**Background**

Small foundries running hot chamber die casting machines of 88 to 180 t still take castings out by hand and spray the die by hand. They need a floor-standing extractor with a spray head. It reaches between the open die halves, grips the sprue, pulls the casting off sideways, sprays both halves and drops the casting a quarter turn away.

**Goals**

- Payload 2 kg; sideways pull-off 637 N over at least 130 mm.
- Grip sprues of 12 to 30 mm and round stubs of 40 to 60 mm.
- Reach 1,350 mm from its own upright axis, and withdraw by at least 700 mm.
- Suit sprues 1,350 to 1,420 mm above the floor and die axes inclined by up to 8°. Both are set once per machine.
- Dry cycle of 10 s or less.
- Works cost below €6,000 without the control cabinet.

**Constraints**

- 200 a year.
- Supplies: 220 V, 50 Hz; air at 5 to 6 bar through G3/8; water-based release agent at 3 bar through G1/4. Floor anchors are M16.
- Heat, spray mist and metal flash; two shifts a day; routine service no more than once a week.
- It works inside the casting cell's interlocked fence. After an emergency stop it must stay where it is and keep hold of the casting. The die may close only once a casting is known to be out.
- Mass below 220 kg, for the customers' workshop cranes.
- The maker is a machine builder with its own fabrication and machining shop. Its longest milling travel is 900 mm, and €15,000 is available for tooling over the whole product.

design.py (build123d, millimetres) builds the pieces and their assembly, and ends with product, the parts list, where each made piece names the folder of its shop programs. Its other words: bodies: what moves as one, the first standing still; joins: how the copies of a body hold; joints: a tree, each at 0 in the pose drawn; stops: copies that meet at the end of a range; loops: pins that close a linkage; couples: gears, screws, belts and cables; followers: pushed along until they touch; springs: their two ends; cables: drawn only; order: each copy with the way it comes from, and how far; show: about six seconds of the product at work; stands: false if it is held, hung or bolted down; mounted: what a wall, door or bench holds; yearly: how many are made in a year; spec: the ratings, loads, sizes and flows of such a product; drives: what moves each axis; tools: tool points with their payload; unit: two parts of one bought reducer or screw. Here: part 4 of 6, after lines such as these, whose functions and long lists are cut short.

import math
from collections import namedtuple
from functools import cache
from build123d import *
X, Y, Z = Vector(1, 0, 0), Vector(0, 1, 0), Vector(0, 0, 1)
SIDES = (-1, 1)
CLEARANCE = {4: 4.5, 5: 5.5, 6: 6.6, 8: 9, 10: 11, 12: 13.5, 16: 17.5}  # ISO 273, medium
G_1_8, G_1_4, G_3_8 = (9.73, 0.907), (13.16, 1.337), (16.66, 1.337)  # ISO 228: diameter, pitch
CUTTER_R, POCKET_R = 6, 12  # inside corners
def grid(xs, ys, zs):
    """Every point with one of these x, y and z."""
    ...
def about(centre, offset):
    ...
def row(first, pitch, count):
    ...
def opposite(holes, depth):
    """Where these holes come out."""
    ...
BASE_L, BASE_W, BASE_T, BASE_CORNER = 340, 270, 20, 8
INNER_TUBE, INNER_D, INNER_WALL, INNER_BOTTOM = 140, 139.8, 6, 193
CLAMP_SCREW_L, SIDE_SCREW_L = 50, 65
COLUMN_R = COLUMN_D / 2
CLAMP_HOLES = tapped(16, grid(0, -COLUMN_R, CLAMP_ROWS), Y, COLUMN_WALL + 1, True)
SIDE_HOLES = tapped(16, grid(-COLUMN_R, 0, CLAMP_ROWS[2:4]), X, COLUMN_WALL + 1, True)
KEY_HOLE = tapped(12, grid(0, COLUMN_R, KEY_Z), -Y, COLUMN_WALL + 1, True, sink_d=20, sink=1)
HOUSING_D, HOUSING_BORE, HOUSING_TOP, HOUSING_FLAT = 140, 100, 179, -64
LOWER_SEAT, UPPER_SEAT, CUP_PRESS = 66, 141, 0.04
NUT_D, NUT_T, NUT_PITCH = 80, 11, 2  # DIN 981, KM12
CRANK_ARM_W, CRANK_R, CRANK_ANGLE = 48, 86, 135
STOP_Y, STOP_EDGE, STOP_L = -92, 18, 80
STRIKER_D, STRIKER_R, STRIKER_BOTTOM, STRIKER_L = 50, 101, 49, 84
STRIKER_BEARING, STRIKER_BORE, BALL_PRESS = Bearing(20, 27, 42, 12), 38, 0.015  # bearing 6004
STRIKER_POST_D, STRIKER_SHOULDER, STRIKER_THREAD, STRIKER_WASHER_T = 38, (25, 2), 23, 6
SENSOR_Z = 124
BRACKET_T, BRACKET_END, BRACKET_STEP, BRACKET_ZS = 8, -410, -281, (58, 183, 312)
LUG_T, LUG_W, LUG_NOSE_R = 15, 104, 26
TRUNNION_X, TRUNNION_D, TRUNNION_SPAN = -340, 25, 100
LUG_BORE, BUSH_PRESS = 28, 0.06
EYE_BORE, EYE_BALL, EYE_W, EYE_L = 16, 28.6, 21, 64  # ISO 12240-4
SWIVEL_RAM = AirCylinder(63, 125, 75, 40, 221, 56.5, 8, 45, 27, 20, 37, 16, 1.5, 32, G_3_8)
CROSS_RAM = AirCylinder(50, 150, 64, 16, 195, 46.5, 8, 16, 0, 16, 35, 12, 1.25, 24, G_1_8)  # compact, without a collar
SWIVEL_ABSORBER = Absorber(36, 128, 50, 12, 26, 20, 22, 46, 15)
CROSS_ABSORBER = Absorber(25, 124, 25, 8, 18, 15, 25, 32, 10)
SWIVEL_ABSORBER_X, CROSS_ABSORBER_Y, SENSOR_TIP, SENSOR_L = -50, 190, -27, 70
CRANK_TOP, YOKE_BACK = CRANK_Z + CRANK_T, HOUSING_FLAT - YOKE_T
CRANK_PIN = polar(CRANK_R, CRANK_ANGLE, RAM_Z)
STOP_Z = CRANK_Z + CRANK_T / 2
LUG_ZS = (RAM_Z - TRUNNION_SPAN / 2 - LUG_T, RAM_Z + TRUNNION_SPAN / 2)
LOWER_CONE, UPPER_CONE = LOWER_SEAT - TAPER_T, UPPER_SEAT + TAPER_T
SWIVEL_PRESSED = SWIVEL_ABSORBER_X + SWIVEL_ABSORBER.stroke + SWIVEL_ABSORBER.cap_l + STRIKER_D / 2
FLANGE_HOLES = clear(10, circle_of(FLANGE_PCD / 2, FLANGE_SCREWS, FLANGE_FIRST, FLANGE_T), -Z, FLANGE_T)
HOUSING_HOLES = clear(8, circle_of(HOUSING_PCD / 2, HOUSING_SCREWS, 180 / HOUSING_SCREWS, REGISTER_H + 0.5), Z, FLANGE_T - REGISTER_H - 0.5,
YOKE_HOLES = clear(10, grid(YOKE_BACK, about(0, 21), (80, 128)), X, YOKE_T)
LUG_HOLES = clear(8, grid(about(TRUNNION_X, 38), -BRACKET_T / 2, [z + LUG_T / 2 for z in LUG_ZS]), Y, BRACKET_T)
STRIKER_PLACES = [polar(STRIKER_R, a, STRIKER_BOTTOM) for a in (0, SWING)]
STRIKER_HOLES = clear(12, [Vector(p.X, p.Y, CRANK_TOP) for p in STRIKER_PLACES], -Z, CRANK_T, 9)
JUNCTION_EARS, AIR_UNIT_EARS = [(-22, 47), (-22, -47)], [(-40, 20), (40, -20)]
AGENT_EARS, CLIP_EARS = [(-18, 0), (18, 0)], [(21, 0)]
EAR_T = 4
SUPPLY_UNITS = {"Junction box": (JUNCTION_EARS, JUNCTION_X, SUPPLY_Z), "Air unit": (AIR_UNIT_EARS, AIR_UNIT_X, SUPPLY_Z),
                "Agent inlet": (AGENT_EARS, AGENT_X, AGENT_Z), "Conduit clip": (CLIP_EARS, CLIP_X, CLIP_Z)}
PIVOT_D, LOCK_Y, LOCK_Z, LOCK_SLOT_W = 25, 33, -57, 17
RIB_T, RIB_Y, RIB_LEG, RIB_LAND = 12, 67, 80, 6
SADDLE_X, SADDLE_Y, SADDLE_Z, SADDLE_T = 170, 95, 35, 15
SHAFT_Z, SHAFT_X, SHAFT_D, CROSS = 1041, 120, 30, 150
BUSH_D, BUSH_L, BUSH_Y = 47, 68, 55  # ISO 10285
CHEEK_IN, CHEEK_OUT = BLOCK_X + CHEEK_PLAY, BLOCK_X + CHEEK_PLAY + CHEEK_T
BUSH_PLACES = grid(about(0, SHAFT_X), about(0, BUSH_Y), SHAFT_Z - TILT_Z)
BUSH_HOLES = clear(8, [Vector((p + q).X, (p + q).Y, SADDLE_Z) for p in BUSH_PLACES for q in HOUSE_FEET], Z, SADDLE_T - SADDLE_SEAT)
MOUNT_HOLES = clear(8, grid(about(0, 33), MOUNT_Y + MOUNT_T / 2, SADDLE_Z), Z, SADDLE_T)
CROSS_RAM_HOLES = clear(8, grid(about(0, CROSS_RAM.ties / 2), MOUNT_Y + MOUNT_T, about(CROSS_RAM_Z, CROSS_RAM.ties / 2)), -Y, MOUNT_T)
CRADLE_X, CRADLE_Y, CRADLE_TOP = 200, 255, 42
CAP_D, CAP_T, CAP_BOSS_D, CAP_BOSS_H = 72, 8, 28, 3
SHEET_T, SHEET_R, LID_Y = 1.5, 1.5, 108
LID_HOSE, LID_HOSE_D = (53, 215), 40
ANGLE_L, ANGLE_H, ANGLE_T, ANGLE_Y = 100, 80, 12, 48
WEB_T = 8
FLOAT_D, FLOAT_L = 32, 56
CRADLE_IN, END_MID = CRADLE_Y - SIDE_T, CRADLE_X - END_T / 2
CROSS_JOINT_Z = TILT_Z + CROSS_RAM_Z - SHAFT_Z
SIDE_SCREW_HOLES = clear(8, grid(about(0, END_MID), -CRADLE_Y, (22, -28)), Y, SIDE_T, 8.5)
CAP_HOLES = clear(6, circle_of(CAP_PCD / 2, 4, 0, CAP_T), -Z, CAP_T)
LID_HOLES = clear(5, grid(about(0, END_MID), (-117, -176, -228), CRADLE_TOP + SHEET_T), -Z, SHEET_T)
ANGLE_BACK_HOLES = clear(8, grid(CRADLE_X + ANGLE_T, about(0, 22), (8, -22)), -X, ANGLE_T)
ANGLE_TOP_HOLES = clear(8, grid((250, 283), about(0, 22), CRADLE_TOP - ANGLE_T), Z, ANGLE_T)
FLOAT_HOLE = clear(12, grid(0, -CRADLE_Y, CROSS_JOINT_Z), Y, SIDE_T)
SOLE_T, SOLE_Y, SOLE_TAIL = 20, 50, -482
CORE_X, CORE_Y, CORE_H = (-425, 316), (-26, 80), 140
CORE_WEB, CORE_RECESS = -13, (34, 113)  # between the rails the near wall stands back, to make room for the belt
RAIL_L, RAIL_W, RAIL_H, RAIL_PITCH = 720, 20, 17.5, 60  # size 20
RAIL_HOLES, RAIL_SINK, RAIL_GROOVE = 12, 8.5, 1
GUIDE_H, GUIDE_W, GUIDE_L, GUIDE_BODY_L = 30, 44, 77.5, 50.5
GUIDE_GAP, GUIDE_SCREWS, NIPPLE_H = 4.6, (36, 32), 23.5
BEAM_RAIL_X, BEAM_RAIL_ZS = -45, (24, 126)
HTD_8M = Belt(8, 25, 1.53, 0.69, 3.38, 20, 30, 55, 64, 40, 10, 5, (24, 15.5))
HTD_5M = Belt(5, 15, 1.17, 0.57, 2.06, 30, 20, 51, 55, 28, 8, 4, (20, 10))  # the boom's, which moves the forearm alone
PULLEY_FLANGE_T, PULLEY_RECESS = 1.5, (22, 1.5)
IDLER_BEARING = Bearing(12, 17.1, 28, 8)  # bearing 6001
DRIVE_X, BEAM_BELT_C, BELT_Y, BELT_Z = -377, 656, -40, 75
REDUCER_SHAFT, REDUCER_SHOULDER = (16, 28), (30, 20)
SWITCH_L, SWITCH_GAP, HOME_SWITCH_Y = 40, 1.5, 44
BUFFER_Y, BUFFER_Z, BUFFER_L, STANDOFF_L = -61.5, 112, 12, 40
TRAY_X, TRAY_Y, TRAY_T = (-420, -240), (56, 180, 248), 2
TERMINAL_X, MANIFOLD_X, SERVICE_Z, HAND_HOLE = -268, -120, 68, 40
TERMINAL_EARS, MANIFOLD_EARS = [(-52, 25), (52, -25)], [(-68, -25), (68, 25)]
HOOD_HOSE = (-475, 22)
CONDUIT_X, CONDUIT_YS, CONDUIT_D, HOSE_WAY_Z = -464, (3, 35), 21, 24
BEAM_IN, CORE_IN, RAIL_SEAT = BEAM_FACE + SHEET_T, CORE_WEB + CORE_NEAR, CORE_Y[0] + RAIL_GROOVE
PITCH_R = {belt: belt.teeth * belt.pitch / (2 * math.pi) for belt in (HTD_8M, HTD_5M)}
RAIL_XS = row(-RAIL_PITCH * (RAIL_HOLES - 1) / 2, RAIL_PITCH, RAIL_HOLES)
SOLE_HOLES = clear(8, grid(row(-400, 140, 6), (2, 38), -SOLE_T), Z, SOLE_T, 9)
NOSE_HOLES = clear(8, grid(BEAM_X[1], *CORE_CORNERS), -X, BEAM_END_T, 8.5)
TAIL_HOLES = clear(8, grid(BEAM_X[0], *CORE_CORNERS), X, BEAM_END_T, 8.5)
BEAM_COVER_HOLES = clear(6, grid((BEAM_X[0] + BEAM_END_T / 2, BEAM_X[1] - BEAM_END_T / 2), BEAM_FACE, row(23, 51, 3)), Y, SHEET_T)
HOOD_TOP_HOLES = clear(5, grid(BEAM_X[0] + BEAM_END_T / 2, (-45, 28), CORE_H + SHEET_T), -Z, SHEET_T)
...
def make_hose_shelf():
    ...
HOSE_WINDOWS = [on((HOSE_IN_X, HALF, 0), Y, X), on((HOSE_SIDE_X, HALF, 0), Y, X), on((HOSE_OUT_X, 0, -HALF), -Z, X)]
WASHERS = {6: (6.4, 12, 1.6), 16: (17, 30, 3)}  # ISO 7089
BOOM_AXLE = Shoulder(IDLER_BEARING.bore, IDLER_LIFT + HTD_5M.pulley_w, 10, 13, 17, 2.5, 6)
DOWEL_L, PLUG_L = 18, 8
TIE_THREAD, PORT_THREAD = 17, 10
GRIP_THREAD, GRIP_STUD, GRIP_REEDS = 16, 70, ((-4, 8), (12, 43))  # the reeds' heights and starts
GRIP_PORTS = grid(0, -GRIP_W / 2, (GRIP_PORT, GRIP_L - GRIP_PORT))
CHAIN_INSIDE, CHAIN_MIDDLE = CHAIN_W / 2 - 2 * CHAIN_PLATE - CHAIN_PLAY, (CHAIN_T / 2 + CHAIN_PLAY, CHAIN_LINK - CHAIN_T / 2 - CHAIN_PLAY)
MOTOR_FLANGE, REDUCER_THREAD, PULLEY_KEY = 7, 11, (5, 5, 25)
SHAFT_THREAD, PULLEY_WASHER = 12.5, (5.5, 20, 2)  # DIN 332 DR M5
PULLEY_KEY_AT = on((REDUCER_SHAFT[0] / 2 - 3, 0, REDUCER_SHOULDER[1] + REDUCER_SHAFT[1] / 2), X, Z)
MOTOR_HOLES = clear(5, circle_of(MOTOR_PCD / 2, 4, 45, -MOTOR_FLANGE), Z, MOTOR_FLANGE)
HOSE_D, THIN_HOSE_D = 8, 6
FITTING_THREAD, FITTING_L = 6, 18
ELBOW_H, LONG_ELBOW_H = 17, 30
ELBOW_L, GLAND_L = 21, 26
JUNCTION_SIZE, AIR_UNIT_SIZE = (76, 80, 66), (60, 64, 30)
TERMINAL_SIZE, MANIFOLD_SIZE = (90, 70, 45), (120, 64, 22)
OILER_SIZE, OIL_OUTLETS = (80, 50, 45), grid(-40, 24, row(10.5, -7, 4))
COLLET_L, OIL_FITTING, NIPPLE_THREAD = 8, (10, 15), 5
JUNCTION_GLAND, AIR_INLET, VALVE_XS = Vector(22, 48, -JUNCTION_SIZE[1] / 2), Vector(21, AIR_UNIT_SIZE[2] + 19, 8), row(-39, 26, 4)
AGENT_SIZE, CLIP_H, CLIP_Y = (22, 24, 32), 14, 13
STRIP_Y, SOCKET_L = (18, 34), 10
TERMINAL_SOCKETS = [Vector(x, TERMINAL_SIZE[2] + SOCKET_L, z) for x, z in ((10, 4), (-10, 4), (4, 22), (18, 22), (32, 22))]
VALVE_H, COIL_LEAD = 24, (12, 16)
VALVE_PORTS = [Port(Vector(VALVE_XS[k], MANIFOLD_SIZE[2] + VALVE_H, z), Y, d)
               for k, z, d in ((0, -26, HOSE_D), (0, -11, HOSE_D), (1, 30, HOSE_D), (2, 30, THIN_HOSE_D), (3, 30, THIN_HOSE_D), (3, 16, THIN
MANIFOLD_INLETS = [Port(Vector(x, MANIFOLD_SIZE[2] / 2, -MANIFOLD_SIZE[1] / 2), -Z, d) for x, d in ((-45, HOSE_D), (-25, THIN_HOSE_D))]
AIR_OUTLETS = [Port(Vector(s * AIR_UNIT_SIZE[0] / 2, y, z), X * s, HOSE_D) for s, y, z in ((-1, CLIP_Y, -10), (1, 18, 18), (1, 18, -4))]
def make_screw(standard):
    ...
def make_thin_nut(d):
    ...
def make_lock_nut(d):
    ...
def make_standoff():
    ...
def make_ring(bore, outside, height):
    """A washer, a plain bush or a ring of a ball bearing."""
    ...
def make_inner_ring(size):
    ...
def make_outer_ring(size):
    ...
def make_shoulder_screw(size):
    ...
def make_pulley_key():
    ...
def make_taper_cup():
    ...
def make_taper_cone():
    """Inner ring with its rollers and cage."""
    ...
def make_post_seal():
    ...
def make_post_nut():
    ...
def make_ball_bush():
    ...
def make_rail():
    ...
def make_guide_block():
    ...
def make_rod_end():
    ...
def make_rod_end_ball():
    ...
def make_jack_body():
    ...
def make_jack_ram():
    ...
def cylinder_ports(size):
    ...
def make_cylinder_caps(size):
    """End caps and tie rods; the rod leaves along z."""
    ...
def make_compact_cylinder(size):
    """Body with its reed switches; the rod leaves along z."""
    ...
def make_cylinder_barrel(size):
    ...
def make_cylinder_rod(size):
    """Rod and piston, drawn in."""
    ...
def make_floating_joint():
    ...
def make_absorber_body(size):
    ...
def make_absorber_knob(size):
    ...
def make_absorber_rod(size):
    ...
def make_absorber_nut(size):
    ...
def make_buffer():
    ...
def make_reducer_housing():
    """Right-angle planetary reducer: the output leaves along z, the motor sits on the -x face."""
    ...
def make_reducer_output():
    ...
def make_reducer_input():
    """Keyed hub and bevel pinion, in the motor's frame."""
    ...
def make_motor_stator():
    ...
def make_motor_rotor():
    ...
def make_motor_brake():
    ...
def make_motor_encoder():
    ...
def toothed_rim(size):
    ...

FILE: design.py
def make_drive_pulley():
    width, bore_r = HTD_8M.pulley_w, REDUCER_SHAFT[0] / 2
    with BuildPart() as pulley:
        toothed_rim(HTD_8M)
        Cylinder(bore_r, width, mode=Mode.SUBTRACT)
        block((0, bore_r + 2.3), about(0, PULLEY_KEY[0] / 2), about(0, width), Mode.SUBTRACT)
        rod(PULLEY_RECESS[0], (0, 0, width / 2), -Z, PULLEY_RECESS[1], Mode.SUBTRACT)
    return pulley.part


def make_idler_pulley(size):
    with BuildPart() as pulley:
        toothed_rim(size)
        Cylinder(IDLER_BEARING.d / 2 - 1.5, size.pulley_w, mode=Mode.SUBTRACT)
        for s in SIDES:
            rod(IDLER_BEARING.d - BALL_PRESS, (0, 0, s * size.pulley_w / 2), -Z * s, IDLER_BEARING.w, Mode.SUBTRACT)
    return pulley.part


def make_belt(size, centres):
    radius = PITCH_R[size]
    half = centres + math.pi * radius

    def point(s, depth):
        """So far along the loop from the top of the first pulley, so far inside the pitch line."""
        if s >= half:
            x, y = point(s - half, depth)
            return centres - x, -y
        angle = max(s - centres, 0) / radius
        return min(s, centres) + (radius - depth) * math.sin(angle), (radius - depth) * math.cos(angle)

    tooth = [(0.2, 0), (0.36, size.tooth - 0.1), (0.64, size.tooth - 0.1), (0.8, 0)]
    inside = [point((k + along) * size.pitch, size.land + depth) for k in range(round(2 * half / size.pitch)) for along, depth in tooth]
    with BuildPart() as belt:
        with BuildSketch():
            SlotCenterPoint((centres / 2, 0), (0, 0), 2 * (radius + size.back))
            outline(*inside, mode=Mode.SUBTRACT)
        extrude(amount=size.width / 2, both=True)
    return belt.part


def make_toothed_plate(size):
    root, back, end = size.land + size.tooth, size.land + size.clamp_t, size.clamp_l / 2
    teeth = [(x + along * size.pitch, y) for x in row(-end, size.pitch, size.clamp_l // size.pitch)
             for along, y in ((0.14, root), (0.31, size.land), (0.69, size.land), (0.86, root))]
    with BuildPart() as plate:
        with BuildSketch():
            outline((-end, back), (-end, root), *teeth, (end, root), (end, back))
        extrude(amount=size.clamp_w / 2, both=True)
        for h in PLATE_HOLES[size]:
            rod(h.d, h.at, h.way, h.depth, Mode.SUBTRACT)
    return plate.part


# ---------------------------------------------------------------- air, oil and wiring
def make_proximity_switch(d, length):
    with BuildPart() as switch:
        turn(stepped(-length, (d, -1), (d - 1.5, 0)))
    return switch.part


def make_casting_sensor():
    """It looks along z, and its lead leaves by the side."""
    with BuildPart() as sensor:
        turn(stepped(-PART_SENSOR_L, (12, 0)))
        rod(9, (0, 0, 0), -Z, 0.5, Mode.SUBTRACT)  # window
    return sensor.part


def make_lead_clip():
    width, loop, reach, foot = LEAD_CLIP
    with BuildPart() as clip:
        block((-width / 2, reach), about(0, width / 2), (0, foot))
        rod(loop, (reach, -width / 2, loop / 2), Y, width)
        rod(LEAD_D, (reach, -width / 2, loop / 2), Y, width, Mode.SUBTRACT)
        rod(CLEARANCE[5], (0, 0, 0), Z, foot, Mode.SUBTRACT)
    return clip.part


@cache
def make_elbow(thread, tube, height):
    """Push-in elbow: the thread points down, the tube leaves along x."""
    with BuildPart() as elbow:
        rod(thread, (0, 0, 0), -Z, FITTING_THREAD)
        hexagon(round(thread) + 3, 0, 5)
        rod(tube + 5, (0, 0, 5), Z, height - 5)
        rod(tube + 6, (-tube / 2 - 3, 0, height), X, ELBOW_L + tube / 2 + 3)
        rod(tube, (ELBOW_L, 0, height), -X, 15, Mode.SUBTRACT)
        rod(tube - 2, (0, 0, height), X, ELBOW_L, Mode.SUBTRACT)
        rod(tube - 2.5, (0, 0, height), -Z, height + FITTING_THREAD, Mode.SUBTRACT)
    return elbow.part


def make_pipe_fitting(tube):
    with BuildPart() as fitting:
        turn(stepped(-FITTING_THREAD, (G_1_8[0], 0), (12, FITTING_L)), bored(-FITTING_THREAD, (tube - 2, 3), (tube, FITTING_L), edge=0))
        hexagon(13, 0, 3)
        rod(tube - 2, (0, 0, 0), Z, 3, Mode.SUBTRACT)
    return fitting.part


def make_oil_fitting():
    d, length = OIL_FITTING
    with BuildPart() as fitting:
        turn(stepped(-NIPPLE_THREAD, (6, 0), (d, length)), bored(-NIPPLE_THREAD, (2, 2), (OIL_D, length), edge=0))
    return fitting.part


def make_grease_nipple():
    with BuildPart() as nipple:
        rod(6, (0, 0, 0), -Z, NIPPLE_THREAD)
        block(about(0, 4.5), about(0, 4.5), (0, 12))
        rod(5, (0, 0, 7.5), Y, 11)
        with Locations((0, 11, 7.5)):
            Sphere(3.25)
    return nipple.part


def make_edge_trim():
    (width, height), (lip, lip_t) = HOSE_WINDOW, TRIM_LIP
    with BuildPart() as trim:
        with BuildSketch():
            RectangleRounded(width, height, CUTTER_R)
        extrude(amount=-ARM_WALL)
        for z in (0, -ARM_WALL - lip_t):
            with BuildSketch(Plane.XY.offset(z)):
                RectangleRounded(width + 2 * lip, height + 2 * lip, CUTTER_R + lip)
            extrude(amount=lip_t)
        with BuildSketch():
            RectangleRounded(width - 2 * TRIM_T, height - 2 * TRIM_T, CUTTER_R - TRIM_T)
        extrude(amount=2 * ARM_WALL, both=True, mode=Mode.SUBTRACT)
    return trim.part


def collets(ports):
    for port in ports:
        rod(port.d + 4, port.at, port.way, COLLET_L)
        rod(port.d, port.at + port.way * COLLET_L, -port.way, 2 * COLLET_L, Mode.SUBTRACT)


def make_conduit_fitting():
    with BuildPart() as fitting:
        turn(stepped(-12, (20, 0), (25, GLAND_L), edge=1))
        hexagon(25.4, 0, 7)
        rod(15, (0, 0, -12), Z, 12 + GLAND_L, Mode.SUBTRACT)
        rod(CONDUIT_D + 0.2, (0, 0, GLAND_L), -Z, GLAND_L - 6, Mode.SUBTRACT)
    return fitting.part


def make_lid_grommet():
    with BuildPart() as grommet:
        turn(stepped(-3, (LID_HOSE_D + 2, 0), (LID_HOSE_D, SHEET_T), (LID_HOSE_D + 10, SHEET_T + 3), edge=0),
             bored(-3, (LID_HOSE_D - 5, SHEET_T + 3), edge=1))
    return grommet.part


def wall_unit(width, height, depth, ears_at):
    """A case on its ears; it stands on the plane y = 0."""
    with BuildSketch(across_y(0)) as case:
        RectangleRounded(width, height, 5)
    extrude(case.sketch, amount=-depth)
    with BuildSketch(across_y(0)) as tabs:
        for x, z in ears_at:
            SlotCenterPoint((0.7 * x, z) if abs(x) > width / 2 else (x, 0.7 * z), (x, z), 13)
        with Locations(*ears_at):
            Circle(CLEARANCE[5] / 2, mode=Mode.SUBTRACT)
    extrude(tabs.sketch, amount=-EAR_T)


def make_junction_box():
    width, height, depth = JUNCTION_SIZE
    with BuildPart() as box:
        wall_unit(width, height, depth, JUNCTION_EARS)
        block(about(0, width / 2 - 3), (3, depth - 3), about(0, height / 2 - 3), Mode.SUBTRACT)
        for d, x, z in ((23, -16, 19), (23, -16, -19), (12, 18, 19)):  # sockets for the cabinet's power, signal and encoder cables
            rod(d, (x, depth, z), Y, d)
        rod(25, JUNCTION_GLAND, -Z, GLAND_L)
        rod(CONDUIT_D + 0.2, JUNCTION_GLAND + Z * 3, -Z, GLAND_L + 3, Mode.SUBTRACT)
    return box.part


def make_conduit_clip():
    with BuildPart() as clip:
        wall_unit(2 * CLIP_Y, CLIP_H, 2 * CLIP_Y, CLIP_EARS)
        rod(CONDUIT_D, (0, CLIP_Y, -CLIP_H / 2), Z, CLIP_H, Mode.SUBTRACT)
    return clip.part


def make_agent_inlet():
    width, height, depth = AGENT_SIZE
    with BuildPart() as inlet:
        wall_unit(width, height, depth, AGENT_EARS)
        rod(G_1_4[0], (0, depth, 0), -Y, PORT_THREAD, Mode.SUBTRACT)
        rod(THIN_HOSE_D, (0, depth, 0), -Y, depth - CLIP_Y + THIN_HOSE_D / 2, Mode.SUBTRACT)
        rod(THIN_HOSE_D, (0, CLIP_Y, 0), -Z, height / 2, Mode.SUBTRACT)
    return inlet.part


def make_air_unit():
    """Filter-regulator with gauge, soft-start and dump valve, and the swivel's valve with its check block."""
    width, height, depth = AIR_UNIT_SIZE
    with BuildPart() as unit:
        wall_unit(width, height, depth, AIR_UNIT_EARS)
        rod(38, (0, depth + 19, -height / 2 - 15), Z, height + 25)
        block(about(0, 21), (depth - 2, depth + 40), (-10, 25))
        rod(36, (0, depth + 40, 8), Y, 16)
        rod(G_3_8[0], AIR_INLET, -X, PORT_THREAD, Mode.SUBTRACT)
        collets(AIR_OUTLETS)
    return unit.part


def make_terminal_box():
    width, height, depth = TERMINAL_SIZE
    with BuildPart() as box:
        wall_unit(width, height, depth, TERMINAL_EARS)
        block(about(0, width / 2 - 3), (3, depth - 3), about(0, height / 2 - 3), Mode.SUBTRACT)
        for p in TERMINAL_SOCKETS:
            rod(8, p, -Y, SOCKET_L)
        rod(12, (width / 2, *COIL_LEAD), X, SOCKET_L)  # gland of the coils' lead
        rod(HAND_HOLE, (0, 0, 0), Y, 3, Mode.SUBTRACT)
    return box.part


def make_terminal_strip():
    with BuildPart() as strip:
        block(about(0, TERMINAL_SIZE[0] / 2 - 3), STRIP_Y, about(0, 12))
    return strip.part


def make_valve_manifold():
    width, height, depth = MANIFOLD_SIZE
    with BuildPart() as manifold:
        wall_unit(width, height, depth, MANIFOLD_EARS)
        for x in VALVE_XS:
            block(about(x, 9), (depth, depth + VALVE_H), about(0, height / 2 + 8))
        rod(14, (-width / 2, *COIL_LEAD), -X, SOCKET_L)  # keyed socket of the coils
        rod(16, (VALVE_XS[0], depth + VALVE_H, 22), Y, 20)  # knob of the cross slide's regulator
        collets(VALVE_PORTS + MANIFOLD_INLETS)
    return manifold.part


def make_lubricator():
    width, height, depth = OILER_SIZE
    with BuildPart() as pump:
        wall_unit(width, height, depth, OILER_EARS)
        rod(depth - 8, (0, depth / 2, -height / 2), -Z, 30)  # oil cartridge
        for p in OIL_OUTLETS:
            rod(OIL_D + 2.5, p, -X, COLLET_L)
            rod(OIL_D, p - X * COLLET_L, X, 2 * COLLET_L, Mode.SUBTRACT)
    return pump.part


def chain_plates(x, inset):
    """A pair of side plates round the pin at x, which reach toward the link's middle."""
    for s in SIDES:
        with BuildSketch(Plane.XY.offset(s * (CHAIN_W / 2 - inset))) as plate:
            with Locations((x, 0)):
                Circle(CHAIN_T / 2)
            panel((x, CHAIN_LINK / 2 + math.copysign(1, x - CHAIN_LINK / 2)), about(0, CHAIN_T / 2))
        extrude(plate.sketch, amount=-s * CHAIN_PLATE)


def chain_eyes():
    chain_plates(0, 0)
    Cylinder(CHAIN_PIN / 2, CHAIN_W, mode=Mode.SUBTRACT)


def chain_pins():
    chain_plates(CHAIN_LINK, CHAIN_PLATE + CHAIN_PLAY)
    for s in SIDES:
        rod(CHAIN_PIN - 0.1, (CHAIN_LINK, 0, s * CHAIN_W / 2), -Z * s, 2 * CHAIN_PLATE)


def chain_frame(xs):
    """A closed length of the chain's section."""
    block(xs, about(0, CHAIN_T / 2), about(0, CHAIN_W / 2))
    block(xs, about(0, CHAIN_T / 2 - CHAIN_BAR[1]), about(0, CHAIN_INSIDE), Mode.SUBTRACT)


@cache
def make_chain_link():
    with BuildPart() as link:
        chain_eyes()
        chain_pins()
        chain_frame(CHAIN_MIDDLE)
        for s in SIDES:
            block(about(CHAIN_LINK / 2, CHAIN_BAR[0] / 2), (s * CHAIN_T / 2, s * (CHAIN_T / 2 - CHAIN_BAR[1])), about(0, CHAIN_INSIDE - CHAIN_PLAY))
    return link.part


def make_cable_chain():
    """The links next to the forearm, which never come into the bend, as one straight piece"""
    link, pins = make_chain_link(), row(0, CHAIN_LINK, CHAIN_STRAIGHT)
    with BuildPart() as chain:
        with Locations(*grid(pins, 0, 0)):
            add(link)
        for p in grid(pins[1:], 0, about(0, CHAIN_W / 2)):
            rod(CHAIN_PIN, p, -Z * math.copysign(1, p.Z), 2 * CHAIN_PLATE)
    return chain.part


def make_chain_bracket():
    """The fixed end, in the frame of a link that would stand before the first."""
    xs = (CHAIN_LINK - CHAIN_END_L, CHAIN_MIDDLE[1])
    with BuildPart() as bracket:
        chain_pins()
        chain_frame(xs)
        block(about(0, 10), about(0, CHAIN_END_EARS + 6), (-CHAIN_W / 2 - CHAIN_PLAY, EAR_T - CHAIN_W / 2 - CHAIN_PLAY))
        for y in about(0, CHAIN_END_EARS):
            rod(CLEARANCE[5], (0, y, 0), -Z, CHAIN_W, Mode.SUBTRACT)
    return bracket.part


def make_chain_end():
    with BuildPart() as end:
        chain_eyes()
        chain_frame((CHAIN_MIDDLE[0], CHAIN_END_L))
        block((CHAIN_MIDDLE[1], CHAIN_END_L), about(0, CHAIN_T / 2), (CHAIN_W / 2, HALF))
        for x in CHAIN_END_SCREWS:
            rod(5, (x, 0, HALF), -Z, HALF - CHAIN_INSIDE, Mode.SUBTRACT)
    return end.part


# ---------------------------------------------------------------- where every copy stands
def at(frame, points, z_dir=Z, x_dir=None):
    return [frame * on(p, z_dir, x_dir) for p in points]


def within(frames, *places):
    return [f * p for f in frames for p in places]


def up(*heights):
    return [Pos(0, 0, z) for z in heights]


def wall_seats(frame, feet):
    return at(frame, [p + Y * EAR_T for p in feet], Y)


FLIP = Rot(180, 0, 0)
LUGS = [SWIVEL * Pos(TRUNNION_X, 0, z) for z in LUG_ZS]
BEARINGS = [SWIVEL * Pos(0, 0, UPPER_SEAT), SWIVEL * Pos(0, 0, LOWER_SEAT) * FLIP]
STRIKERS = at(SWIVEL, STRIKER_PLACES)
HOUSINGS = [HEAD * Pos(p) for p in BUSH_PLACES]
CHEEK_SEATS = within(within([HEAD], *BOTH_WAYS), *(on(p, X) for p in (*grid(PIN_L / 2, 0, 0), *grid(CHEEK_OUT, about(0, LOCK_Y), LOCK_Z))))
CRADLE_ENDS = within([CRADLE], *BOTH_WAYS)
ABSORBERS = {"Swivel": (SWIVEL_ABSORBER, SWIVEL_ABSORBERS), "Cross": (CROSS_ABSORBER, CROSS_ABSORBERS)}
CROSS_ROD_AT, GRIP_ROD_AT = CROSS_RAM_AT * Pos(0, 0, CROSS_RAM.stroke / 2), GRIP_AT * Pos(0, 0, GRIP_STROKE)
FLOAT_AT = CRADLE * on((0, CRADLE_IN - FLOAT_L, CROSS_JOINT_Z), Y, X)
DRIVE_PULLEY_AT = BEAM * on((DRIVE_X, BELT_Y, BELT_Z), -Y, X)
IDLER_BEARINGS = [place * p for place, size in zip(IDLERS, (HTD_8M, HTD_5M, HTD_5M))
                  for p in up(-size.pulley_w / 2, size.pulley_w / 2 - IDLER_BEARING.w)]
SLIDES = [BOOM * Pos(p.X, 0, 0) for p in BOOM_IDLERS]
PIVOTS, TAILS, CROSSHEAD_PINS = (grid(x, GRIP_Y, (z, -z)) for x, z in ((PIVOT_X, PIVOT_Z), (TAIL_X, TAIL_Z), (CROSSHEAD_X, -CROSSHEAD_Z)))
# The links cross: the upper jaw has one in the middle, the lower jaw one on each side.
LINKS = [(0, 0), *((1, s * (LEVER_T / 2 + LINK_PLAY + LINK_T / 2)) for s in (1, -1))]
LINK_PLACES = [ARM * on(CROSSHEAD_PINS[k] + Y * (y + LINK_T / 2), -Y, TAILS[k] - CROSSHEAD_PINS[k]) for k, y in LINKS]
GUIDES = [*at(BEAM, grid(GUIDE_XS, RAIL_SEAT, BEAM_RAIL_ZS), -Y, X), *at(BOOM, grid(ARM_GUIDES, BOOM_SEAT, ARM_H), Y, X)]
OIL_INLETS = within(GUIDES, on((-GUIDE_L / 2, 0, NIPPLE_H), -X, Z))
CHAIN_PLACES = [BEAM * Pos(p) * Rot(0, 0, a) for p, a in zip(CHAIN_PINS, CHAIN_HEADINGS)]
PIPES = at(ARM, grid(PIPE_X[0], PIPE_Y, PIPE_ZS), X)
NOZZLES = within([SPRAY], *MODULES)
RAM_ELBOWS = [SWIVEL_RAM_AT * on(p, Y, X) for p in cylinder_ports(SWIVEL_RAM)]
CROSS_ELBOWS = [CROSS_RAM_AT * on(p, Y, X) for p in cylinder_ports(CROSS_RAM)]
TERMINAL_AT, MANIFOLD_AT = (BEAM * Pos(x, CORE_Y[1], SERVICE_Z) for x in (TERMINAL_X, MANIFOLD_X))
OILER_AT = BOOM * OILER_ON


def on_nozzles(place, depth=0):
    return within(NOZZLES, on((place[0], depth, place[1]), -Y, X))


PLACES = {
    **dict.fromkeys(("Base plate", "Outer column", "Inner column", "Column foot"), [BASE]),
    "Long gusset": within([BASE], *BOTH_WAYS),
    "Short gusset": [BASE * Rot(0, 0, 90)],
    **dict.fromkeys(("Jack", "Jack ram"), [BASE * Pos(0, 0, BASE_T)]),
    **dict.fromkeys(("Column flange", "Housing flange", "Swivel housing", "Post", "Crank", "Yoke", "Swivel bracket", "Bracket rib"),
                    [SWIVEL]),
    **dict.fromkeys(("Taper bearing cup", "Taper bearing cone"), BEARINGS),
    "Post seal": [SWIVEL * Pos(0, 0, HOUSING_TOP - 1) * FLIP],
    "Post nut": [SWIVEL * Pos(0, 0, LOWER_CONE - NUT_T)],
    **dict.fromkeys(("Striker", "Striker post"), STRIKERS),
    **dict.fromkeys(("Striker bearing inner ring", "Striker bearing outer ring"), within(STRIKERS, *up(0, STRIKER_L - STRIKER_BEARING.w))),
    "Striker spacer": within(STRIKERS, *up(STRIKER_BEARING.w)),
    "Striker washer": within(STRIKERS, FLIP),
    "Crank spacer": at(SWIVEL, grid(CRANK_PIN.X, CRANK_PIN.Y, CRANK_TOP)),
    "Stop nut": at(SWIVEL, grid(YOKE_BACK, STOP_Y, STOP_Z), -X),
    "Trunnion lug": LUGS,
    "Trunnion bush": within(LUGS, Pos(0, CRANK_PIN.Y, 0)),
    **dict.fromkeys(("Swivel cylinder", "Swivel cylinder barrel", "Swivel cylinder rod"), [SWIVEL_RAM_AT]),
    **dict.fromkeys(("Rod end", "Rod end ball"), [SWIVEL * Pos(CRANK_PIN)]),
    "Rod end nut": at(SWIVEL, [CRANK_PIN - X * EYE_L], -X),
    "Swivel elbow": RAM_ELBOWS,
    **{f"{axis} absorber{part}": places for axis, (size, places) in ABSORBERS.items() for part in ("", " knob")},
    "Swivel absorber rod": [place * Pos(0, 0, -pressed) for place, pressed in zip(SWIVEL_ABSORBERS, (0, SWIVEL_PRESSED))],
    "Swivel absorber nut": within(SWIVEL_ABSORBERS, Pos(0, 0, YOKE_BACK - SWIVEL_ABSORBER_X) * FLIP),
    "Swivel sensor": at(SWIVEL, grid(SENSOR_TIP, about(0, STRIKER_R), SENSOR_Z), X),
    "Swivel sensor nut": at(SWIVEL, grid(YOKE_BACK, about(0, STRIKER_R), SENSOR_Z), -X),

    **{name: [SWIVEL * Pos(x, BRACKET_T / 2, z)] for name, (points, x, z) in SUPPLY_UNITS.items()},
    **dict.fromkeys(("Tilt block", "Saddle", "Cylinder mount"), [HEAD]),
    "Pivot pin": [HEAD * on((0, 0, 0), X, Y)],
    "Cheek": within([HEAD], *BOTH_WAYS),
    "Cheek rib": within(within([HEAD], *BOTH_WAYS), *(Pos(p) for p in grid(CHEEK_OUT, about(0, RIB_Y), SADDLE_Z))),
    "Tilt washer": CHEEK_SEATS,
    "Bush housing": HOUSINGS,
    "Ball bush": within(HOUSINGS, Rot(90, 0, 0)),
    "Cross cylinder": [CROSS_RAM_AT],
    "Cross cylinder rod": [CROSS_ROD_AT],
    "Cross elbow": CROSS_ELBOWS,
    "Floating joint": [FLOAT_AT],
    "Floating joint nut": [FLOAT_AT * FLIP],
    **dict.fromkeys(("Near side plate", "Near lid"), CRADLE_ENDS[:1]),
    **dict.fromkeys(("Far side plate", "Far lid"), CRADLE_ENDS[1:]),
    **dict.fromkeys(("Cradle end plate", "Beam angle"), CRADLE_ENDS),
    "Angle web": within(CRADLE_ENDS, *(Pos(p) for p in grid(CRADLE_X + ANGLE_T, about(0, ANGLE_Y - WEB_T / 2), CRADLE_TOP - ANGLE_T))),
    "Lid grommet": at(CRADLE, grid(*LID_HOSE, CRADLE_TOP)) + at(BEAM, grid(HOOD_HOSE[0], CORE_Y[1], HOOD_HOSE[1]), Y),
    "Cross shaft": at(CRADLE, grid(about(0, SHAFT_X), 0, 0), Y),
    "Shaft flange": within([CRADLE], *CAP_PLACES),
    "Cross absorber rod": CROSS_ABSORBERS,
    "Cross absorber nut": within(CROSS_ABSORBERS, Pos(0, 0, CROSS_ABSORBER_Y - CRADLE_Y) * FLIP),
    **dict.fromkeys(("Sole", "Beam core", "Beam nose plate", "Beam tail plate", "Beam cover", "Motor hood", "Chain tray", "Tension block",
                     "Belt anchor", "Slider", "Carriage plate", "Carriage holder"), [BEAM]),
    "Rail": RAIL_PLACES,
    "Guide block": GUIDES,
    "Oil fitting": OIL_INLETS[:4],
    "Grease nipple": OIL_INLETS[4:],
    **dict.fromkeys(("Reducer", "Reducer output"), [REDUCER_AT]),
    **dict.fromkeys(("Reducer input", "Motor stator", "Motor rotor", "Motor brake", "Motor encoder"), [MOTOR_AT]),
    "Pulley key": [REDUCER_AT * PULLEY_KEY_AT],
    **dict.fromkeys(("Drive pulley", "Beam belt"), [DRIVE_PULLEY_AT]),
    "Pulley washer": [DRIVE_PULLEY_AT * Pos(0, 0, HTD_8M.pulley_w / 2 - PULLEY_RECESS[1])],
    "Boom belt": IDLERS[1:2],
    "Beam idler": IDLERS[:1],
    "Idler pulley": IDLERS[1:],
    **dict.fromkeys(("Idler bearing inner ring", "Idler bearing outer ring"), IDLER_BEARINGS),
    "Beam idler spacer": within(IDLER_BEARINGS[:1], *up(IDLER_BEARING.w)),
    "Middle spacer": within(IDLER_BEARINGS[2::2], *up(IDLER_BEARING.w)),
    **dict.fromkeys(("Long spacer", "Beam axle"), within(IDLER_BEARINGS[:1], *up(-LONG_SPACER_L))),
    **dict.fromkeys(("Short spacer", "Boom axle"), within(IDLER_BEARINGS[2::2], *up(-IDLER_LIFT))),
    "Beam toothed plate": CLAMP_PLACES[:1],
    "Toothed plate": CLAMP_PLACES[1:],
    "Tension washer": at(BEAM, TENSION_LOCKS, -Y),
    "Reach switch": at(BEAM, grid(SWITCH_XS, SWITCH_TIP, SWITCH_Z), -Y) + at(BEAM, [HOME_SWITCH]),
    "Reach switch nut": at(BEAM, grid(SWITCH_XS, CORE_WEB, SWITCH_Z), -Y) + at(BEAM, grid(HOME_SWITCH.X, HOME_SWITCH.Y, CORE_H)),
    "Buffer": [BEAM * on((CORE_X[0] + STANDOFF_L, BUFFER_Y, BUFFER_Z), X), BEAM * on((CORE_X[1], BUFFER_Y, BUFFER_Z), -X),
               BOOM * on((BOOM_X[0] + STANDOFF_L, ARM_BUFFER_Y, ARM_BUFFER_Z), X), BOOM * on((STOP_BLOCK_X, ARM_BUFFER_Y, ARM_BUFFER_Z), -X)],
    "Buffer standoff": [BEAM * on((CORE_X[0], BUFFER_Y, BUFFER_Z), X), BOOM * on((BOOM_X[0], ARM_BUFFER_Y, ARM_BUFFER_Z), X)],
    "Chain bracket": [CHAIN_PLACES[0] * Pos(-CHAIN_LINK, 0, 0)],
    "Chain link": CHAIN_PLACES[:-1],
    "Cable chain": CHAIN_PLACES[-1:],
    "Chain end": [BEAM * Pos(CHAIN_END)],
    "Chain bracket nut": at(BEAM, opposite(CHAIN_END_HOLES, EAR_T + TRAY_T), -Z, X),
    "Conduit fitting": at(BEAM, grid(CONDUIT_X, CONDUIT_YS, -SOLE_T), -Z, X),
    **dict.fromkeys(("Terminal box", "Terminal strip"), [TERMINAL_AT]),
    "Valve manifold": [MANIFOLD_AT],
    "Lubricator": [OILER_AT],
    **dict.fromkeys(("Boom core", "Boom nose plate", "Boom tail plate", "Boom cover", "Hose shelf", "Stop block", "Tube guide"), [BOOM]),
    "Shelf nut": at(BOOM, opposite(SHELF_HOLES, 2 * SHEET_T), -Y, X),
    "Boom dowel": at(BOOM, [p + Z * (BOOM_FLOOR - 1 - DOWEL_L) for p in BOOM_DOWELS]),
    "Idler slide": SLIDES,
    "Belt guard": [BOOM * Pos(p) * t for p, t in zip(BOOM_IDLERS, BOTH_WAYS)],
    "Slide washer": within(SLIDES, *(on(p, -Z) for p in grid(0, SLIDE_SLOTS, -SLIDE_T))),
    **dict.fromkeys(("Forearm", "Forearm dog", "Belt holder", "Wrist plug", "Hose guard", "Wrist frame", "Wrist cover", "Crosshead", "Pipe clamp",
                     "Hose guide", "Cylinder spacer", "Sensor bracket"), [ARM]),
    "Edge trim": within([ARM], *HOSE_WINDOWS),
    "Grip cylinder": [GRIP_AT],
    "Grip cylinder rod": [GRIP_ROD_AT],
    "Grip fitting": [GRIP_AT * on(GRIP_PORTS[0], -Y, X)],
    "Grip elbow": [GRIP_AT * on(GRIP_PORTS[1], -Y, X)],
    "Push sleeve": at(ARM, grid(ROD_END_X, GRIP_Y, 0), X),
    "Sleeve bush": at(ARM, grid(FORK_X[0] - SLEEVE_BUSH[1], GRIP_Y, 0), X),
    "Link": LINK_PLACES,
    "Link bush": within(LINK_PLACES, Pos(0, 0, 0), Pos(LINK_L, 0, 0)),
    "Link pin": at(ARM, [p - Y * LINK_PIN[1] / 2 for p in CROSSHEAD_PINS + TAILS], Y),
    "Jaw lever": JAWS,
    "Lever bush": within(JAWS, *(on((PIVOT_X - JAW_X, s * LEVER_T / 2, PIVOT_Z), Y * s) for s in SIDES)),
    "Lever pin": at(ARM, [p - Y * LEVER_PIN[1] / 2 for p in PIVOTS], Y),
    "Finger": FINGER_PLACES,
    "Jaw pad": within(FINGER_PLACES, *(on(out * SHUT_D / 2 + along * PAD_MIDDLE + Y * (PAD_Y - GRIP_Y), out, Y.cross(out)) * Pos(-PAD_MIDDLE, 0, 0)
                                       for out, along in FLANKS)),
    "Casting sensor": [ARM * on((JAW_X, PART_SENSOR_FACE, 0), -Y, -X)],
    "Casting sensor nut": at(ARM, grid(JAW_X, PIPE_CLAMP_Y, 0), -Y, X),
    "Lead clip": at(ARM, LEAD_CLIPS, Y, Z),
    "Spray pipe": PIPES,
    "Air fitting": [PIPES[0] * FLIP],
    "Agent fitting": [PIPES[1] * FLIP],
    "Pipe nut": at(SPRAY, PIPE_INLETS, -X, Y),
    "Spray block": [SPRAY],
    "Gallery plug": seats(GALLERY_HOLES, SPRAY),
    **dict.fromkeys(("Nozzle body", "Nozzle gasket"), NOZZLES),
    "Air cap": on_nozzles(ATOMISER),
    "Liquid tip": on_nozzles(ATOMISER, CAP_POCKET),
    "Blow nozzle": on_nozzles(BLOWER),
    **dict.fromkeys(("Needle", "Needle nut"), on_nozzles(NEEDLE)),
    **dict.fromkeys(("Valve cap", "Valve piston"), VALVES),
    "Valve spring": within(VALVES, Pos(0, 0, SPRING_SEAT)),
    "Piston ring": within(VALVES, Pos(0, 0, PISTON_RING[1])),
}

# Screws without a lock nut are set with medium thread locker; plugs and fittings with thread sealant.
SCREWS = {
    "Clamp screw": (f"ISO4762 M16x{CLAMP_SCREW_L}", seats(CLAMP_HOLES[:3:2], BASE, lift=CLAMP_SCREW_L + INNER_D / 2 - COLUMN_R)),
    "Side clamp screw": (f"ISO4762 M16x{SIDE_SCREW_L}", seats(SIDE_HOLES, BASE, lift=SIDE_SCREW_L + INNER_D / 2 - COLUMN_R)),
    "Key screw": ("ISO4762 M12x16", seats(KEY_HOLE, BASE)),
    "Flange screw": ("ISO4762 M10x35", seats(FLANGE_HOLES, SWIVEL)),
    "Housing screw": ("ISO4762 M8x20", seats(HOUSING_HOLES, SWIVEL)),
    "Crank pin": ("ISO4762 M16x70", at(SWIVEL, [CRANK_PIN + Z * EYE_W / 2])),
    "Stop screw": (f"ISO4017 M16x{STOP_L}", at(SWIVEL, grid(-CRANK_ARM_W / 2 - STOP_L, STOP_Y, STOP_Z), -X)),
    "Striker screw": ("ISO4762 M12x30", seats(STRIKER_HOLES, SWIVEL)),
    "Roller screw": ("ISO4762 M12x25", within(PLACES["Striker washer"], *up(STRIKER_WASHER_T))),
    "Yoke screw": ("ISO4762 M10x35", seats(YOKE_HOLES, SWIVEL)),
    "Lug screw": ("ISO4762 M8x25", seats(LUG_HOLES, SWIVEL)),
    "Supply screw": ("ISO4762 M5x12", wall_seats(SWIVEL, SUPPLY_FEET)),
    "Pivot screw": ("ISO4762 M16x30", within(CHEEK_SEATS[::3], Pos(0, 0, WASHERS[16][2]))),
    "Tilt lock screw": ("ISO4762 M16x40", within([s for k, s in enumerate(CHEEK_SEATS) if k % 3], Pos(0, 0, WASHERS[16][2]))),
    "Bush screw": ("ISO4762 M8x30", seats(BUSH_HOLES, HEAD)),
    "Bush set screw": ("ISO4026 M6x6", within(HOUSINGS, Pos(0, 0, BUSH_D / 2 + 6))),
    "Mount screw": ("ISO4762 M8x30", seats(MOUNT_HOLES, HEAD)),
    "Cross cylinder screw": ("ISO4762 M8x30", seats(CROSS_RAM_HOLES, HEAD)),
    "Floating joint screw": ("ISO4762 M12x30", seats(FLOAT_HOLE, CRADLE_ENDS[1])),
    "Side plate screw": ("ISO4762 M8x25", seats(SIDE_SCREW_HOLES, *CRADLE_ENDS)),
    "Shaft flange screw": ("ISO4762 M6x20", seats(CAP_HOLES, *PLACES["Shaft flange"])),
    "Shaft screw": ("ISO4762 M10x30", within(PLACES["Shaft flange"], Pos(0, 0, CAP_T + CAP_BOSS_H))),
    "Lid screw": ("ISO4762 M5x10", seats(LID_HOLES, *CRADLE_ENDS)),
    "Angle screw": ("ISO4762 M8x30", seats(ANGLE_BACK_HOLES, *CRADLE_ENDS)),
    "Beam screw": ("ISO4762 M8x30", seats(ANGLE_TOP_HOLES, *CRADLE_ENDS)),
    "Sole screw": ("ISO4762 M8x20", seats(SOLE_HOLES, BEAM)),
    "End plate screw": ("ISO4762 M8x30", seats(NOSE_HOLES + TAIL_HOLES, BEAM)),
    "Beam rail screw": ("ISO4762 M5x20", within(RAIL_PLACES[:2], *(Pos(x, 0, RAIL_H - RAIL_SINK) for x in RAIL_XS))),
    "Reducer screw": ("ISO4762 M5x16", seats(REDUCER_HOLES, BEAM)),
    "Motor screw": ("ISO4762 M5x16", seats(MOTOR_HOLES, MOTOR_AT)),
    "Pulley screw": ("ISO7380 M5x12", within(PLACES["Pulley washer"], *up(PULLEY_WASHER[2]))),
    "Tension screw": ("ISO4762 M8x55", seats(TENSION_HOLE, BEAM)),
    "Tension lock screw": ("ISO4762 M6x20", within(PLACES["Tension washer"], Pos(0, 0, WASHERS[6][2]))),
    "Holder screw": ("ISO4762 M6x20", seats(CARRIAGE_HOLDER_HOLES, BEAM)),
    "Beam toothed plate screw": ("ISO4762 M5x20", seats(PLATE_HOLES[HTD_8M], *PLACES["Beam toothed plate"])),
    "Toothed plate screw": ("ISO4762 M4x16", seats(PLATE_HOLES[HTD_5M], *PLACES["Toothed plate"])),
    "Slider screw": ("ISO4762 M5x12", seats(SLIDER_HOLES, BEAM)),
    "Carriage screw": ("ISO4762 M8x20", seats(CARRIAGE_HOLES, BEAM)),
    "Beam cover screw": ("ISO7380 M6x12", seats(BEAM_COVER_HOLES, BEAM)),
    "Hood screw": ("ISO7380 M5x10", seats(HOOD_TOP_HOLES + HOOD_SIDE_HOLES, BEAM)),
    "Tray screw": ("ISO7380 M6x12", seats(TRAY_HOLES, BEAM)),
    "Anchor screw": ("ISO4762 M6x30", seats(ANCHOR_HOLES, BEAM)),
    "Service screw": ("ISO4762 M5x10", wall_seats(BEAM, SERVICE_FEET)),
    "Chain bracket screw": ("ISO7380 M5x14", seats(CHAIN_END_HOLES, BEAM)),
    "Boom screw": ("ISO4762 M8x20", seats(BOOM_FOOT_HOLES, BOOM)),
    "Boom rail screw": ("ISO4762 M5x20", within(RAIL_PLACES[2:], *(Pos(x, 0, RAIL_H - RAIL_SINK) for x in RAIL_XS))),
    "Slide screw": ("ISO4762 M6x25", within(PLACES["Slide washer"], Pos(0, 0, WASHERS[6][2]))),
    "Slide jack screw": ("ISO4762 M6x30", seats(JACK_HOLES, BOOM)),
    "Belt guard screw": ("ISO7380 M6x12", seats(BELT_GUARD_HOLES, *PLACES["Belt guard"])),
    "Boom plate screw": ("ISO4762 M6x25", seats(BOOM_NOSE_HOLES + BOOM_TAIL_HOLES + REAR_SLIDE_HOLES, BOOM)),
    "Stop block screw": ("ISO4762 M6x30", seats(STOP_BLOCK_HOLES, BOOM)),
    "Tube guide screw": ("ISO4762 M5x16", seats(TUBE_GUIDE_HOLES, BOOM)),
    "Lubricator screw": ("ISO4762 M5x14", wall_seats(OILER_AT, ears(OILER_EARS, 0, 0, 0))),
    "Boom cover screw": ("ISO7380 M6x12", seats(SHROUD_HOLES, BOOM)),
    "Boom top screw": ("ISO7380 M5x10", seats(SHROUD_TOP_HOLES, BOOM)),
    "Shelf screw": ("ISO7380 M5x10", seats(SHELF_HOLES, BOOM)),
    "Chain screw": ("ISO4762 M5x16", seats(CHAIN_HOLES, ARM)),
    "Forearm screw": ("ISO4762 M5x10", seats(ARM_GUIDE_HOLES, ARM)),
    "Dog screw": ("ISO7380 M6x16", seats(DOG_HOLES + ARM_HOLDER_HOLES, ARM)),
    "Hose guide screw": ("ISO4762 M5x30", seats(HOSE_GUIDE_HOLES, ARM)),
    "Shank screw": ("ISO7380 M8x16", seats(TONGUE_HOLES, ARM)),
    "Grip cylinder screw": ("ISO4762 M6x110", seats(GRIP_HOLES, ARM)),
    "Grip stud": (f"ROD M10x{GRIP_STUD}", at(ARM, grid(ROD_END_X - GRIP_THREAD + 2 + GRIP_STUD, GRIP_Y, 0), X)),
    "Lever set screw": ("ISO4026 M5x6", seats(LEVER_SET_HOLES, ARM, lift=PIVOT_X + LEVER_PIN_D / 2 + 6 - WRIST_END)),
    "Finger screw": ("ISO4762 M6x16", seats(ROOT_HOLES, *FINGER_PLACES)),
    "Pad screw": ("ISO4762 M6x10", seats(PAD_HOLES, *FINGER_PLACES)),
    "Wrist cover screw": ("ISO7380 M5x8", seats(WRIST_COVER_HOLES + GUARD_HOLES, ARM)),
    "Cover edge screw": ("ISO7380 M4x8", seats(COVER_EDGE_HOLE, ARM)),
    "Pipe clamp screw": ("ISO4762 M8x30", seats(PIPE_CLAMP_HOLES, ARM)),
    "Sensor bracket screw": ("ISO4762 M5x16", seats(SENSOR_BAR_HOLES, ARM)),
    "Lead clip screw": ("ISO7380 M5x8", within(PLACES["Lead clip"], *up(LEAD_CLIP[3]))),
    "Pipe set screw": ("ISO4026 M6x6", seats(PIPE_SET_HOLES, ARM, lift=PIPE_Y + PIPE_D / 2 + 6 - PIPE_CLAMP_Y)),
    "Nozzle screw": ("ISO4762 M4x35", seats(MODULE_HOLES, *NOZZLES)),
    "Nozzle plug": ("ISO4026 M4x4", seats(PLUG_HOLES, *NOZZLES)),
}
PLACES.update({name: places for name, (standard, places) in SCREWS.items()})


def placed(name, shape=None):
    return [place * (shape or make_screw(SCREWS[name][0])) for place in PLACES[name]]


if __name__ == "__main__":
    assembly = Compound(children=[
        *placed("Base plate", make_base_plate()),  # Base plate
        *placed("Outer column", make_outer_column()),  # Outer column
        *placed("Inner column", make_inner_column()),  # Inner column
        *placed("Column foot", make_column_foot()),  # Column foot
        *placed("Long gusset", make_long_gusset()),  # Long gusset
        *placed("Short gusset", make_short_gusset()),  # Short gusset
        *placed("Jack", make_jack_body()),  # Jack
        *placed("Jack ram", make_jack_ram()),  # Jack ram
        *placed("Column flange", make_column_flange()),  # Column flange
        *placed("Housing flange", make_housing_flange()),  # Housing flange
        *placed("Swivel housing", make_swivel_housing()),  # Swivel housing
        *placed("Post", make_post()),  # Post
        *placed("Crank", make_crank()),  # Crank
        *placed("Yoke", make_yoke()),  # Yoke
        *placed("Swivel bracket", make_swivel_bracket()),  # Swivel bracket
        *placed("Bracket rib", make_bracket_rib()),  # Bracket rib
        *placed("Taper bearing cup", make_taper_cup()),  # Taper bearing cup
        *placed("Taper bearing cone", make_taper_cone()),  # Taper bearing cone
        *placed("Post seal", make_post_seal()),  # Post seal
        *placed("Post nut", make_post_nut()),  # Post nut
        *placed("Striker", make_striker()),  # Striker
        *placed("Striker post", make_striker_post()),  # Striker post
        *placed("Striker spacer", make_striker_spacer()),  # Striker spacer
        *placed("Striker bearing inner ring", make_inner_ring(STRIKER_BEARING)),  # Striker bearing inner ring
        *placed("Striker bearing outer ring", make_outer_ring(STRIKER_BEARING)),  # Striker bearing outer ring
        *placed("Striker washer", make_striker_washer()),  # Striker washer
        *placed("Crank spacer", make_crank_spacer()),  # Crank spacer
        *placed("Stop nut", make_thin_nut(16)),  # Stop nut
        *placed("Trunnion lug", make_trunnion_lug()),  # Trunnion lug
        *placed("Trunnion bush", make_ring(TRUNNION_D, LUG_BORE + BUSH_PRESS, LUG_T)),  # Trunnion bush
        *placed("Swivel cylinder", make_cylinder_caps(SWIVEL_RAM)),  # Swivel cylinder
        *placed("Swivel cylinder barrel", make_cylinder_barrel(SWIVEL_RAM)),  # Swivel cylinder barrel
        *placed("Swivel cylinder rod", make_cylinder_rod(SWIVEL_RAM)),  # Swivel cylinder rod
        *placed("Rod end", make_rod_end()),  # Rod end
        *placed("Rod end ball", make_rod_end_ball()),  # Rod end ball
        *placed("Rod end nut", make_thin_nut(16)),  # Rod end nut
        *placed("Swivel elbow", make_elbow(G_3_8[0], HOSE_D, ELBOW_H)),  # Swivel elbow
        *placed("Swivel absorber", make_absorber_body(SWIVEL_ABSORBER)),  # Swivel absorber
        *placed("Swivel absorber knob", make_absorber_knob(SWIVEL_ABSORBER)),  # Swivel absorber knob
        *placed("Cross absorber", make_absorber_body(CROSS_ABSORBER)),  # Cross absorber

        *placed("Cross absorber knob", make_absorber_knob(CROSS_ABSORBER)),  # Cross absorber knob
        *placed("Swivel absorber rod", make_absorber_rod(SWIVEL_ABSORBER)),  # Swivel absorber rod
        *placed("Swivel absorber nut", make_absorber_nut(SWIVEL_ABSORBER)),  # Swivel absorber nut
        *placed("Swivel sensor", make_proximity_switch(12, SENSOR_L)),  # Swivel sensor
        *placed("Swivel sensor nut", make_thin_nut(12)),  # Swivel sensor nut
        *placed("Junction box", make_junction_box()),  # Junction box
        *placed("Air unit", make_air_unit()),  # Air unit
        *placed("Agent inlet", make_agent_inlet()),  # Agent inlet
        *placed("Conduit clip", make_conduit_clip()),  # Conduit clip
        *placed("Tilt block", make_tilt_block()),  # Tilt block
        *placed("Saddle", make_saddle()),  # Saddle
        *placed("Cylinder mount", make_cylinder_mount()),  # Cylinder mount
        *placed("Pivot pin", make_pivot_pin()),  # Pivot pin
        *placed("Cheek", make_cheek()),  # Cheek
        *placed("Cheek rib", make_cheek_rib()),  # Cheek rib
        *placed("Tilt washer", make_ring(*WASHERS[16])),  # Tilt washer
        *placed("Bush housing", make_bush_housing()),  # Bush housing
        *placed("Ball bush", make_ball_bush()),  # Ball bush
        *placed("Cross cylinder", make_compact_cylinder(CROSS_RAM)),  # Cross cylinder
        *placed("Cross cylinder rod", make_cylinder_rod(CROSS_RAM)),  # Cross cylinder rod
        *placed("Cross elbow", make_elbow(G_1_8[0], HOSE_D, ELBOW_H)),  # Cross elbow
        *placed("Floating joint", make_floating_joint()),  # Floating joint
        *placed("Floating joint nut", make_thin_nut(12)),  # Floating joint nut
        *placed("Near side plate", make_near_side_plate()),  # Near side plate
        *placed("Near lid", make_near_lid()),  # Near lid
        *placed("Far side plate", make_far_side_plate()),  # Far side plate
        *placed("Far lid", make_far_lid()),  # Far lid
        *placed("Cradle end plate", make_cradle_end_plate()),  # Cradle end plate
        *placed("Beam angle", make_beam_angle()),  # Beam angle
        *placed("Angle web", make_angle_web()),  # Angle web
        *placed("Lid grommet", make_lid_grommet()),  # Lid grommet
        *placed("Cross shaft", make_cross_shaft()),  # Cross shaft
        *placed("Shaft flange", make_shaft_flange()),  # Shaft flange
        *placed("Cross absorber rod", make_absorber_rod(CROSS_ABSORBER)),  # Cross absorber rod
        *placed("Cross absorber nut", make_absorber_nut(CROSS_ABSORBER)),  # Cross absorber nut
        *placed("Sole", make_sole()),  # Sole
        *placed("Beam core", make_beam_core()),  # Beam core
        *placed("Beam nose plate", make_beam_nose_plate()),  # Beam nose plate
        *placed("Beam tail plate", make_beam_tail_plate()),  # Beam tail plate
        *placed("Beam cover", make_beam_cover()),  # Beam cover
        *placed("Motor hood", make_motor_hood()),  # Motor hood
        *placed("Chain tray", make_chain_tray()),  # Chain tray
        *placed("Tension block", make_tension_block()),  # Tension block
        *placed("Belt anchor", make_belt_anchor()),  # Belt anchor
        *placed("Slider", make_slider()),  # Slider
        *placed("Carriage plate", make_carriage_plate()),  # Carriage plate
        *placed("Rail", make_rail()),  # Rail
        *placed("Guide block", make_guide_block()),  # Guide block
        *placed("Oil fitting", make_oil_fitting()),  # Oil fitting
        *placed("Grease nipple", make_grease_nipple()),  # Grease nipple
        *placed("Reducer", make_reducer_housing()),  # Reducer
        *placed("Reducer output", make_reducer_output()),  # Reducer output
        *placed("Reducer input", make_reducer_input()),  # Reducer input
        *placed("Motor stator", make_motor_stator()),  # Motor stator
        *placed("Motor rotor", make_motor_rotor()),  # Motor rotor
        *placed("Motor brake", make_motor_brake()),  # Motor brake
        *placed("Motor encoder", make_motor_encoder()),  # Motor encoder
        *placed("Pulley key", make_pulley_key()),  # Pulley key
        *placed("Drive pulley", make_drive_pulley()),  # Drive pulley
        *placed("Pulley washer", make_ring(*PULLEY_WASHER)),  # Pulley washer
        *placed("Beam belt", make_belt(HTD_8M, BEAM_BELT_C)),  # Beam belt
        *placed("Boom belt", make_belt(HTD_5M, BOOM_BELT_C)),  # Boom belt
        *placed("Beam idler", make_idler_pulley(HTD_8M)),  # Beam idler
        *placed("Idler pulley", make_idler_pulley(HTD_5M)),  # Idler pulley
        *placed("Idler bearing inner ring", make_inner_ring(IDLER_BEARING)),  # Idler bearing inner ring
        *placed("Idler bearing outer ring", make_outer_ring(IDLER_BEARING)),  # Idler bearing outer ring
        *placed("Beam idler spacer", make_beam_idler_spacer()),  # Beam idler spacer
        *placed("Middle spacer", make_middle_spacer()),  # Middle spacer
        *placed("Long spacer", make_long_spacer()),  # Long spacer
        *placed("Beam axle", make_beam_axle()),  # Beam axle
        *placed("Short spacer", make_short_spacer()),  # Short spacer
        *placed("Boom axle", make_shoulder_screw(BOOM_AXLE)),  # Boom axle
        *placed("Carriage holder", make_carriage_holder()),  # Carriage holder
        *placed("Belt holder", make_belt_holder()),  # Belt holder
        *placed("Beam toothed plate", make_toothed_plate(HTD_8M)),  # Beam toothed plate
        *placed("Toothed plate", make_toothed_plate(HTD_5M)),  # Toothed plate
        *placed("Tension washer", make_ring(*WASHERS[6])),  # Tension washer
        *placed("Reach switch", make_proximity_switch(8, SWITCH_L)),  # Reach switch
        *placed("Reach switch nut", make_thin_nut(8)),  # Reach switch nut
        *placed("Buffer", make_buffer()),  # Buffer
        *placed("Buffer standoff", make_standoff()),  # Buffer standoff
        *placed("Chain bracket", make_chain_bracket()),  # Chain bracket
        *placed("Chain bracket nut", make_lock_nut(5)),  # Chain bracket nut
        *placed("Conduit fitting", make_conduit_fitting()),  # Conduit fitting
        *placed("Terminal box", make_terminal_box()),  # Terminal box
        *placed("Terminal strip", make_terminal_strip()),  # Terminal strip
        *placed("Valve manifold", make_valve_manifold()),  # Valve manifold
        *placed("Lubricator", make_lubricator()),  # Lubricator
        *placed("Boom core", make_boom_core()),  # Boom core
        *placed("Boom nose plate", make_boom_nose_plate()),  # Boom nose plate
        *placed("Boom tail plate", make_boom_tail_plate()),  # Boom tail plate
        *placed("Boom cover", make_boom_cover()),  # Boom cover
        *placed("Hose shelf", make_hose_shelf()),  # Hose shelf
        *placed("Cable chain", make_cable_chain()),  # Cable chain
        *placed("Chain link", make_chain_link()),  # Chain link
        *placed("Chain end", make_chain_end()),  # Chain end
        *placed("Stop block", make_stop_block()),  # Stop block
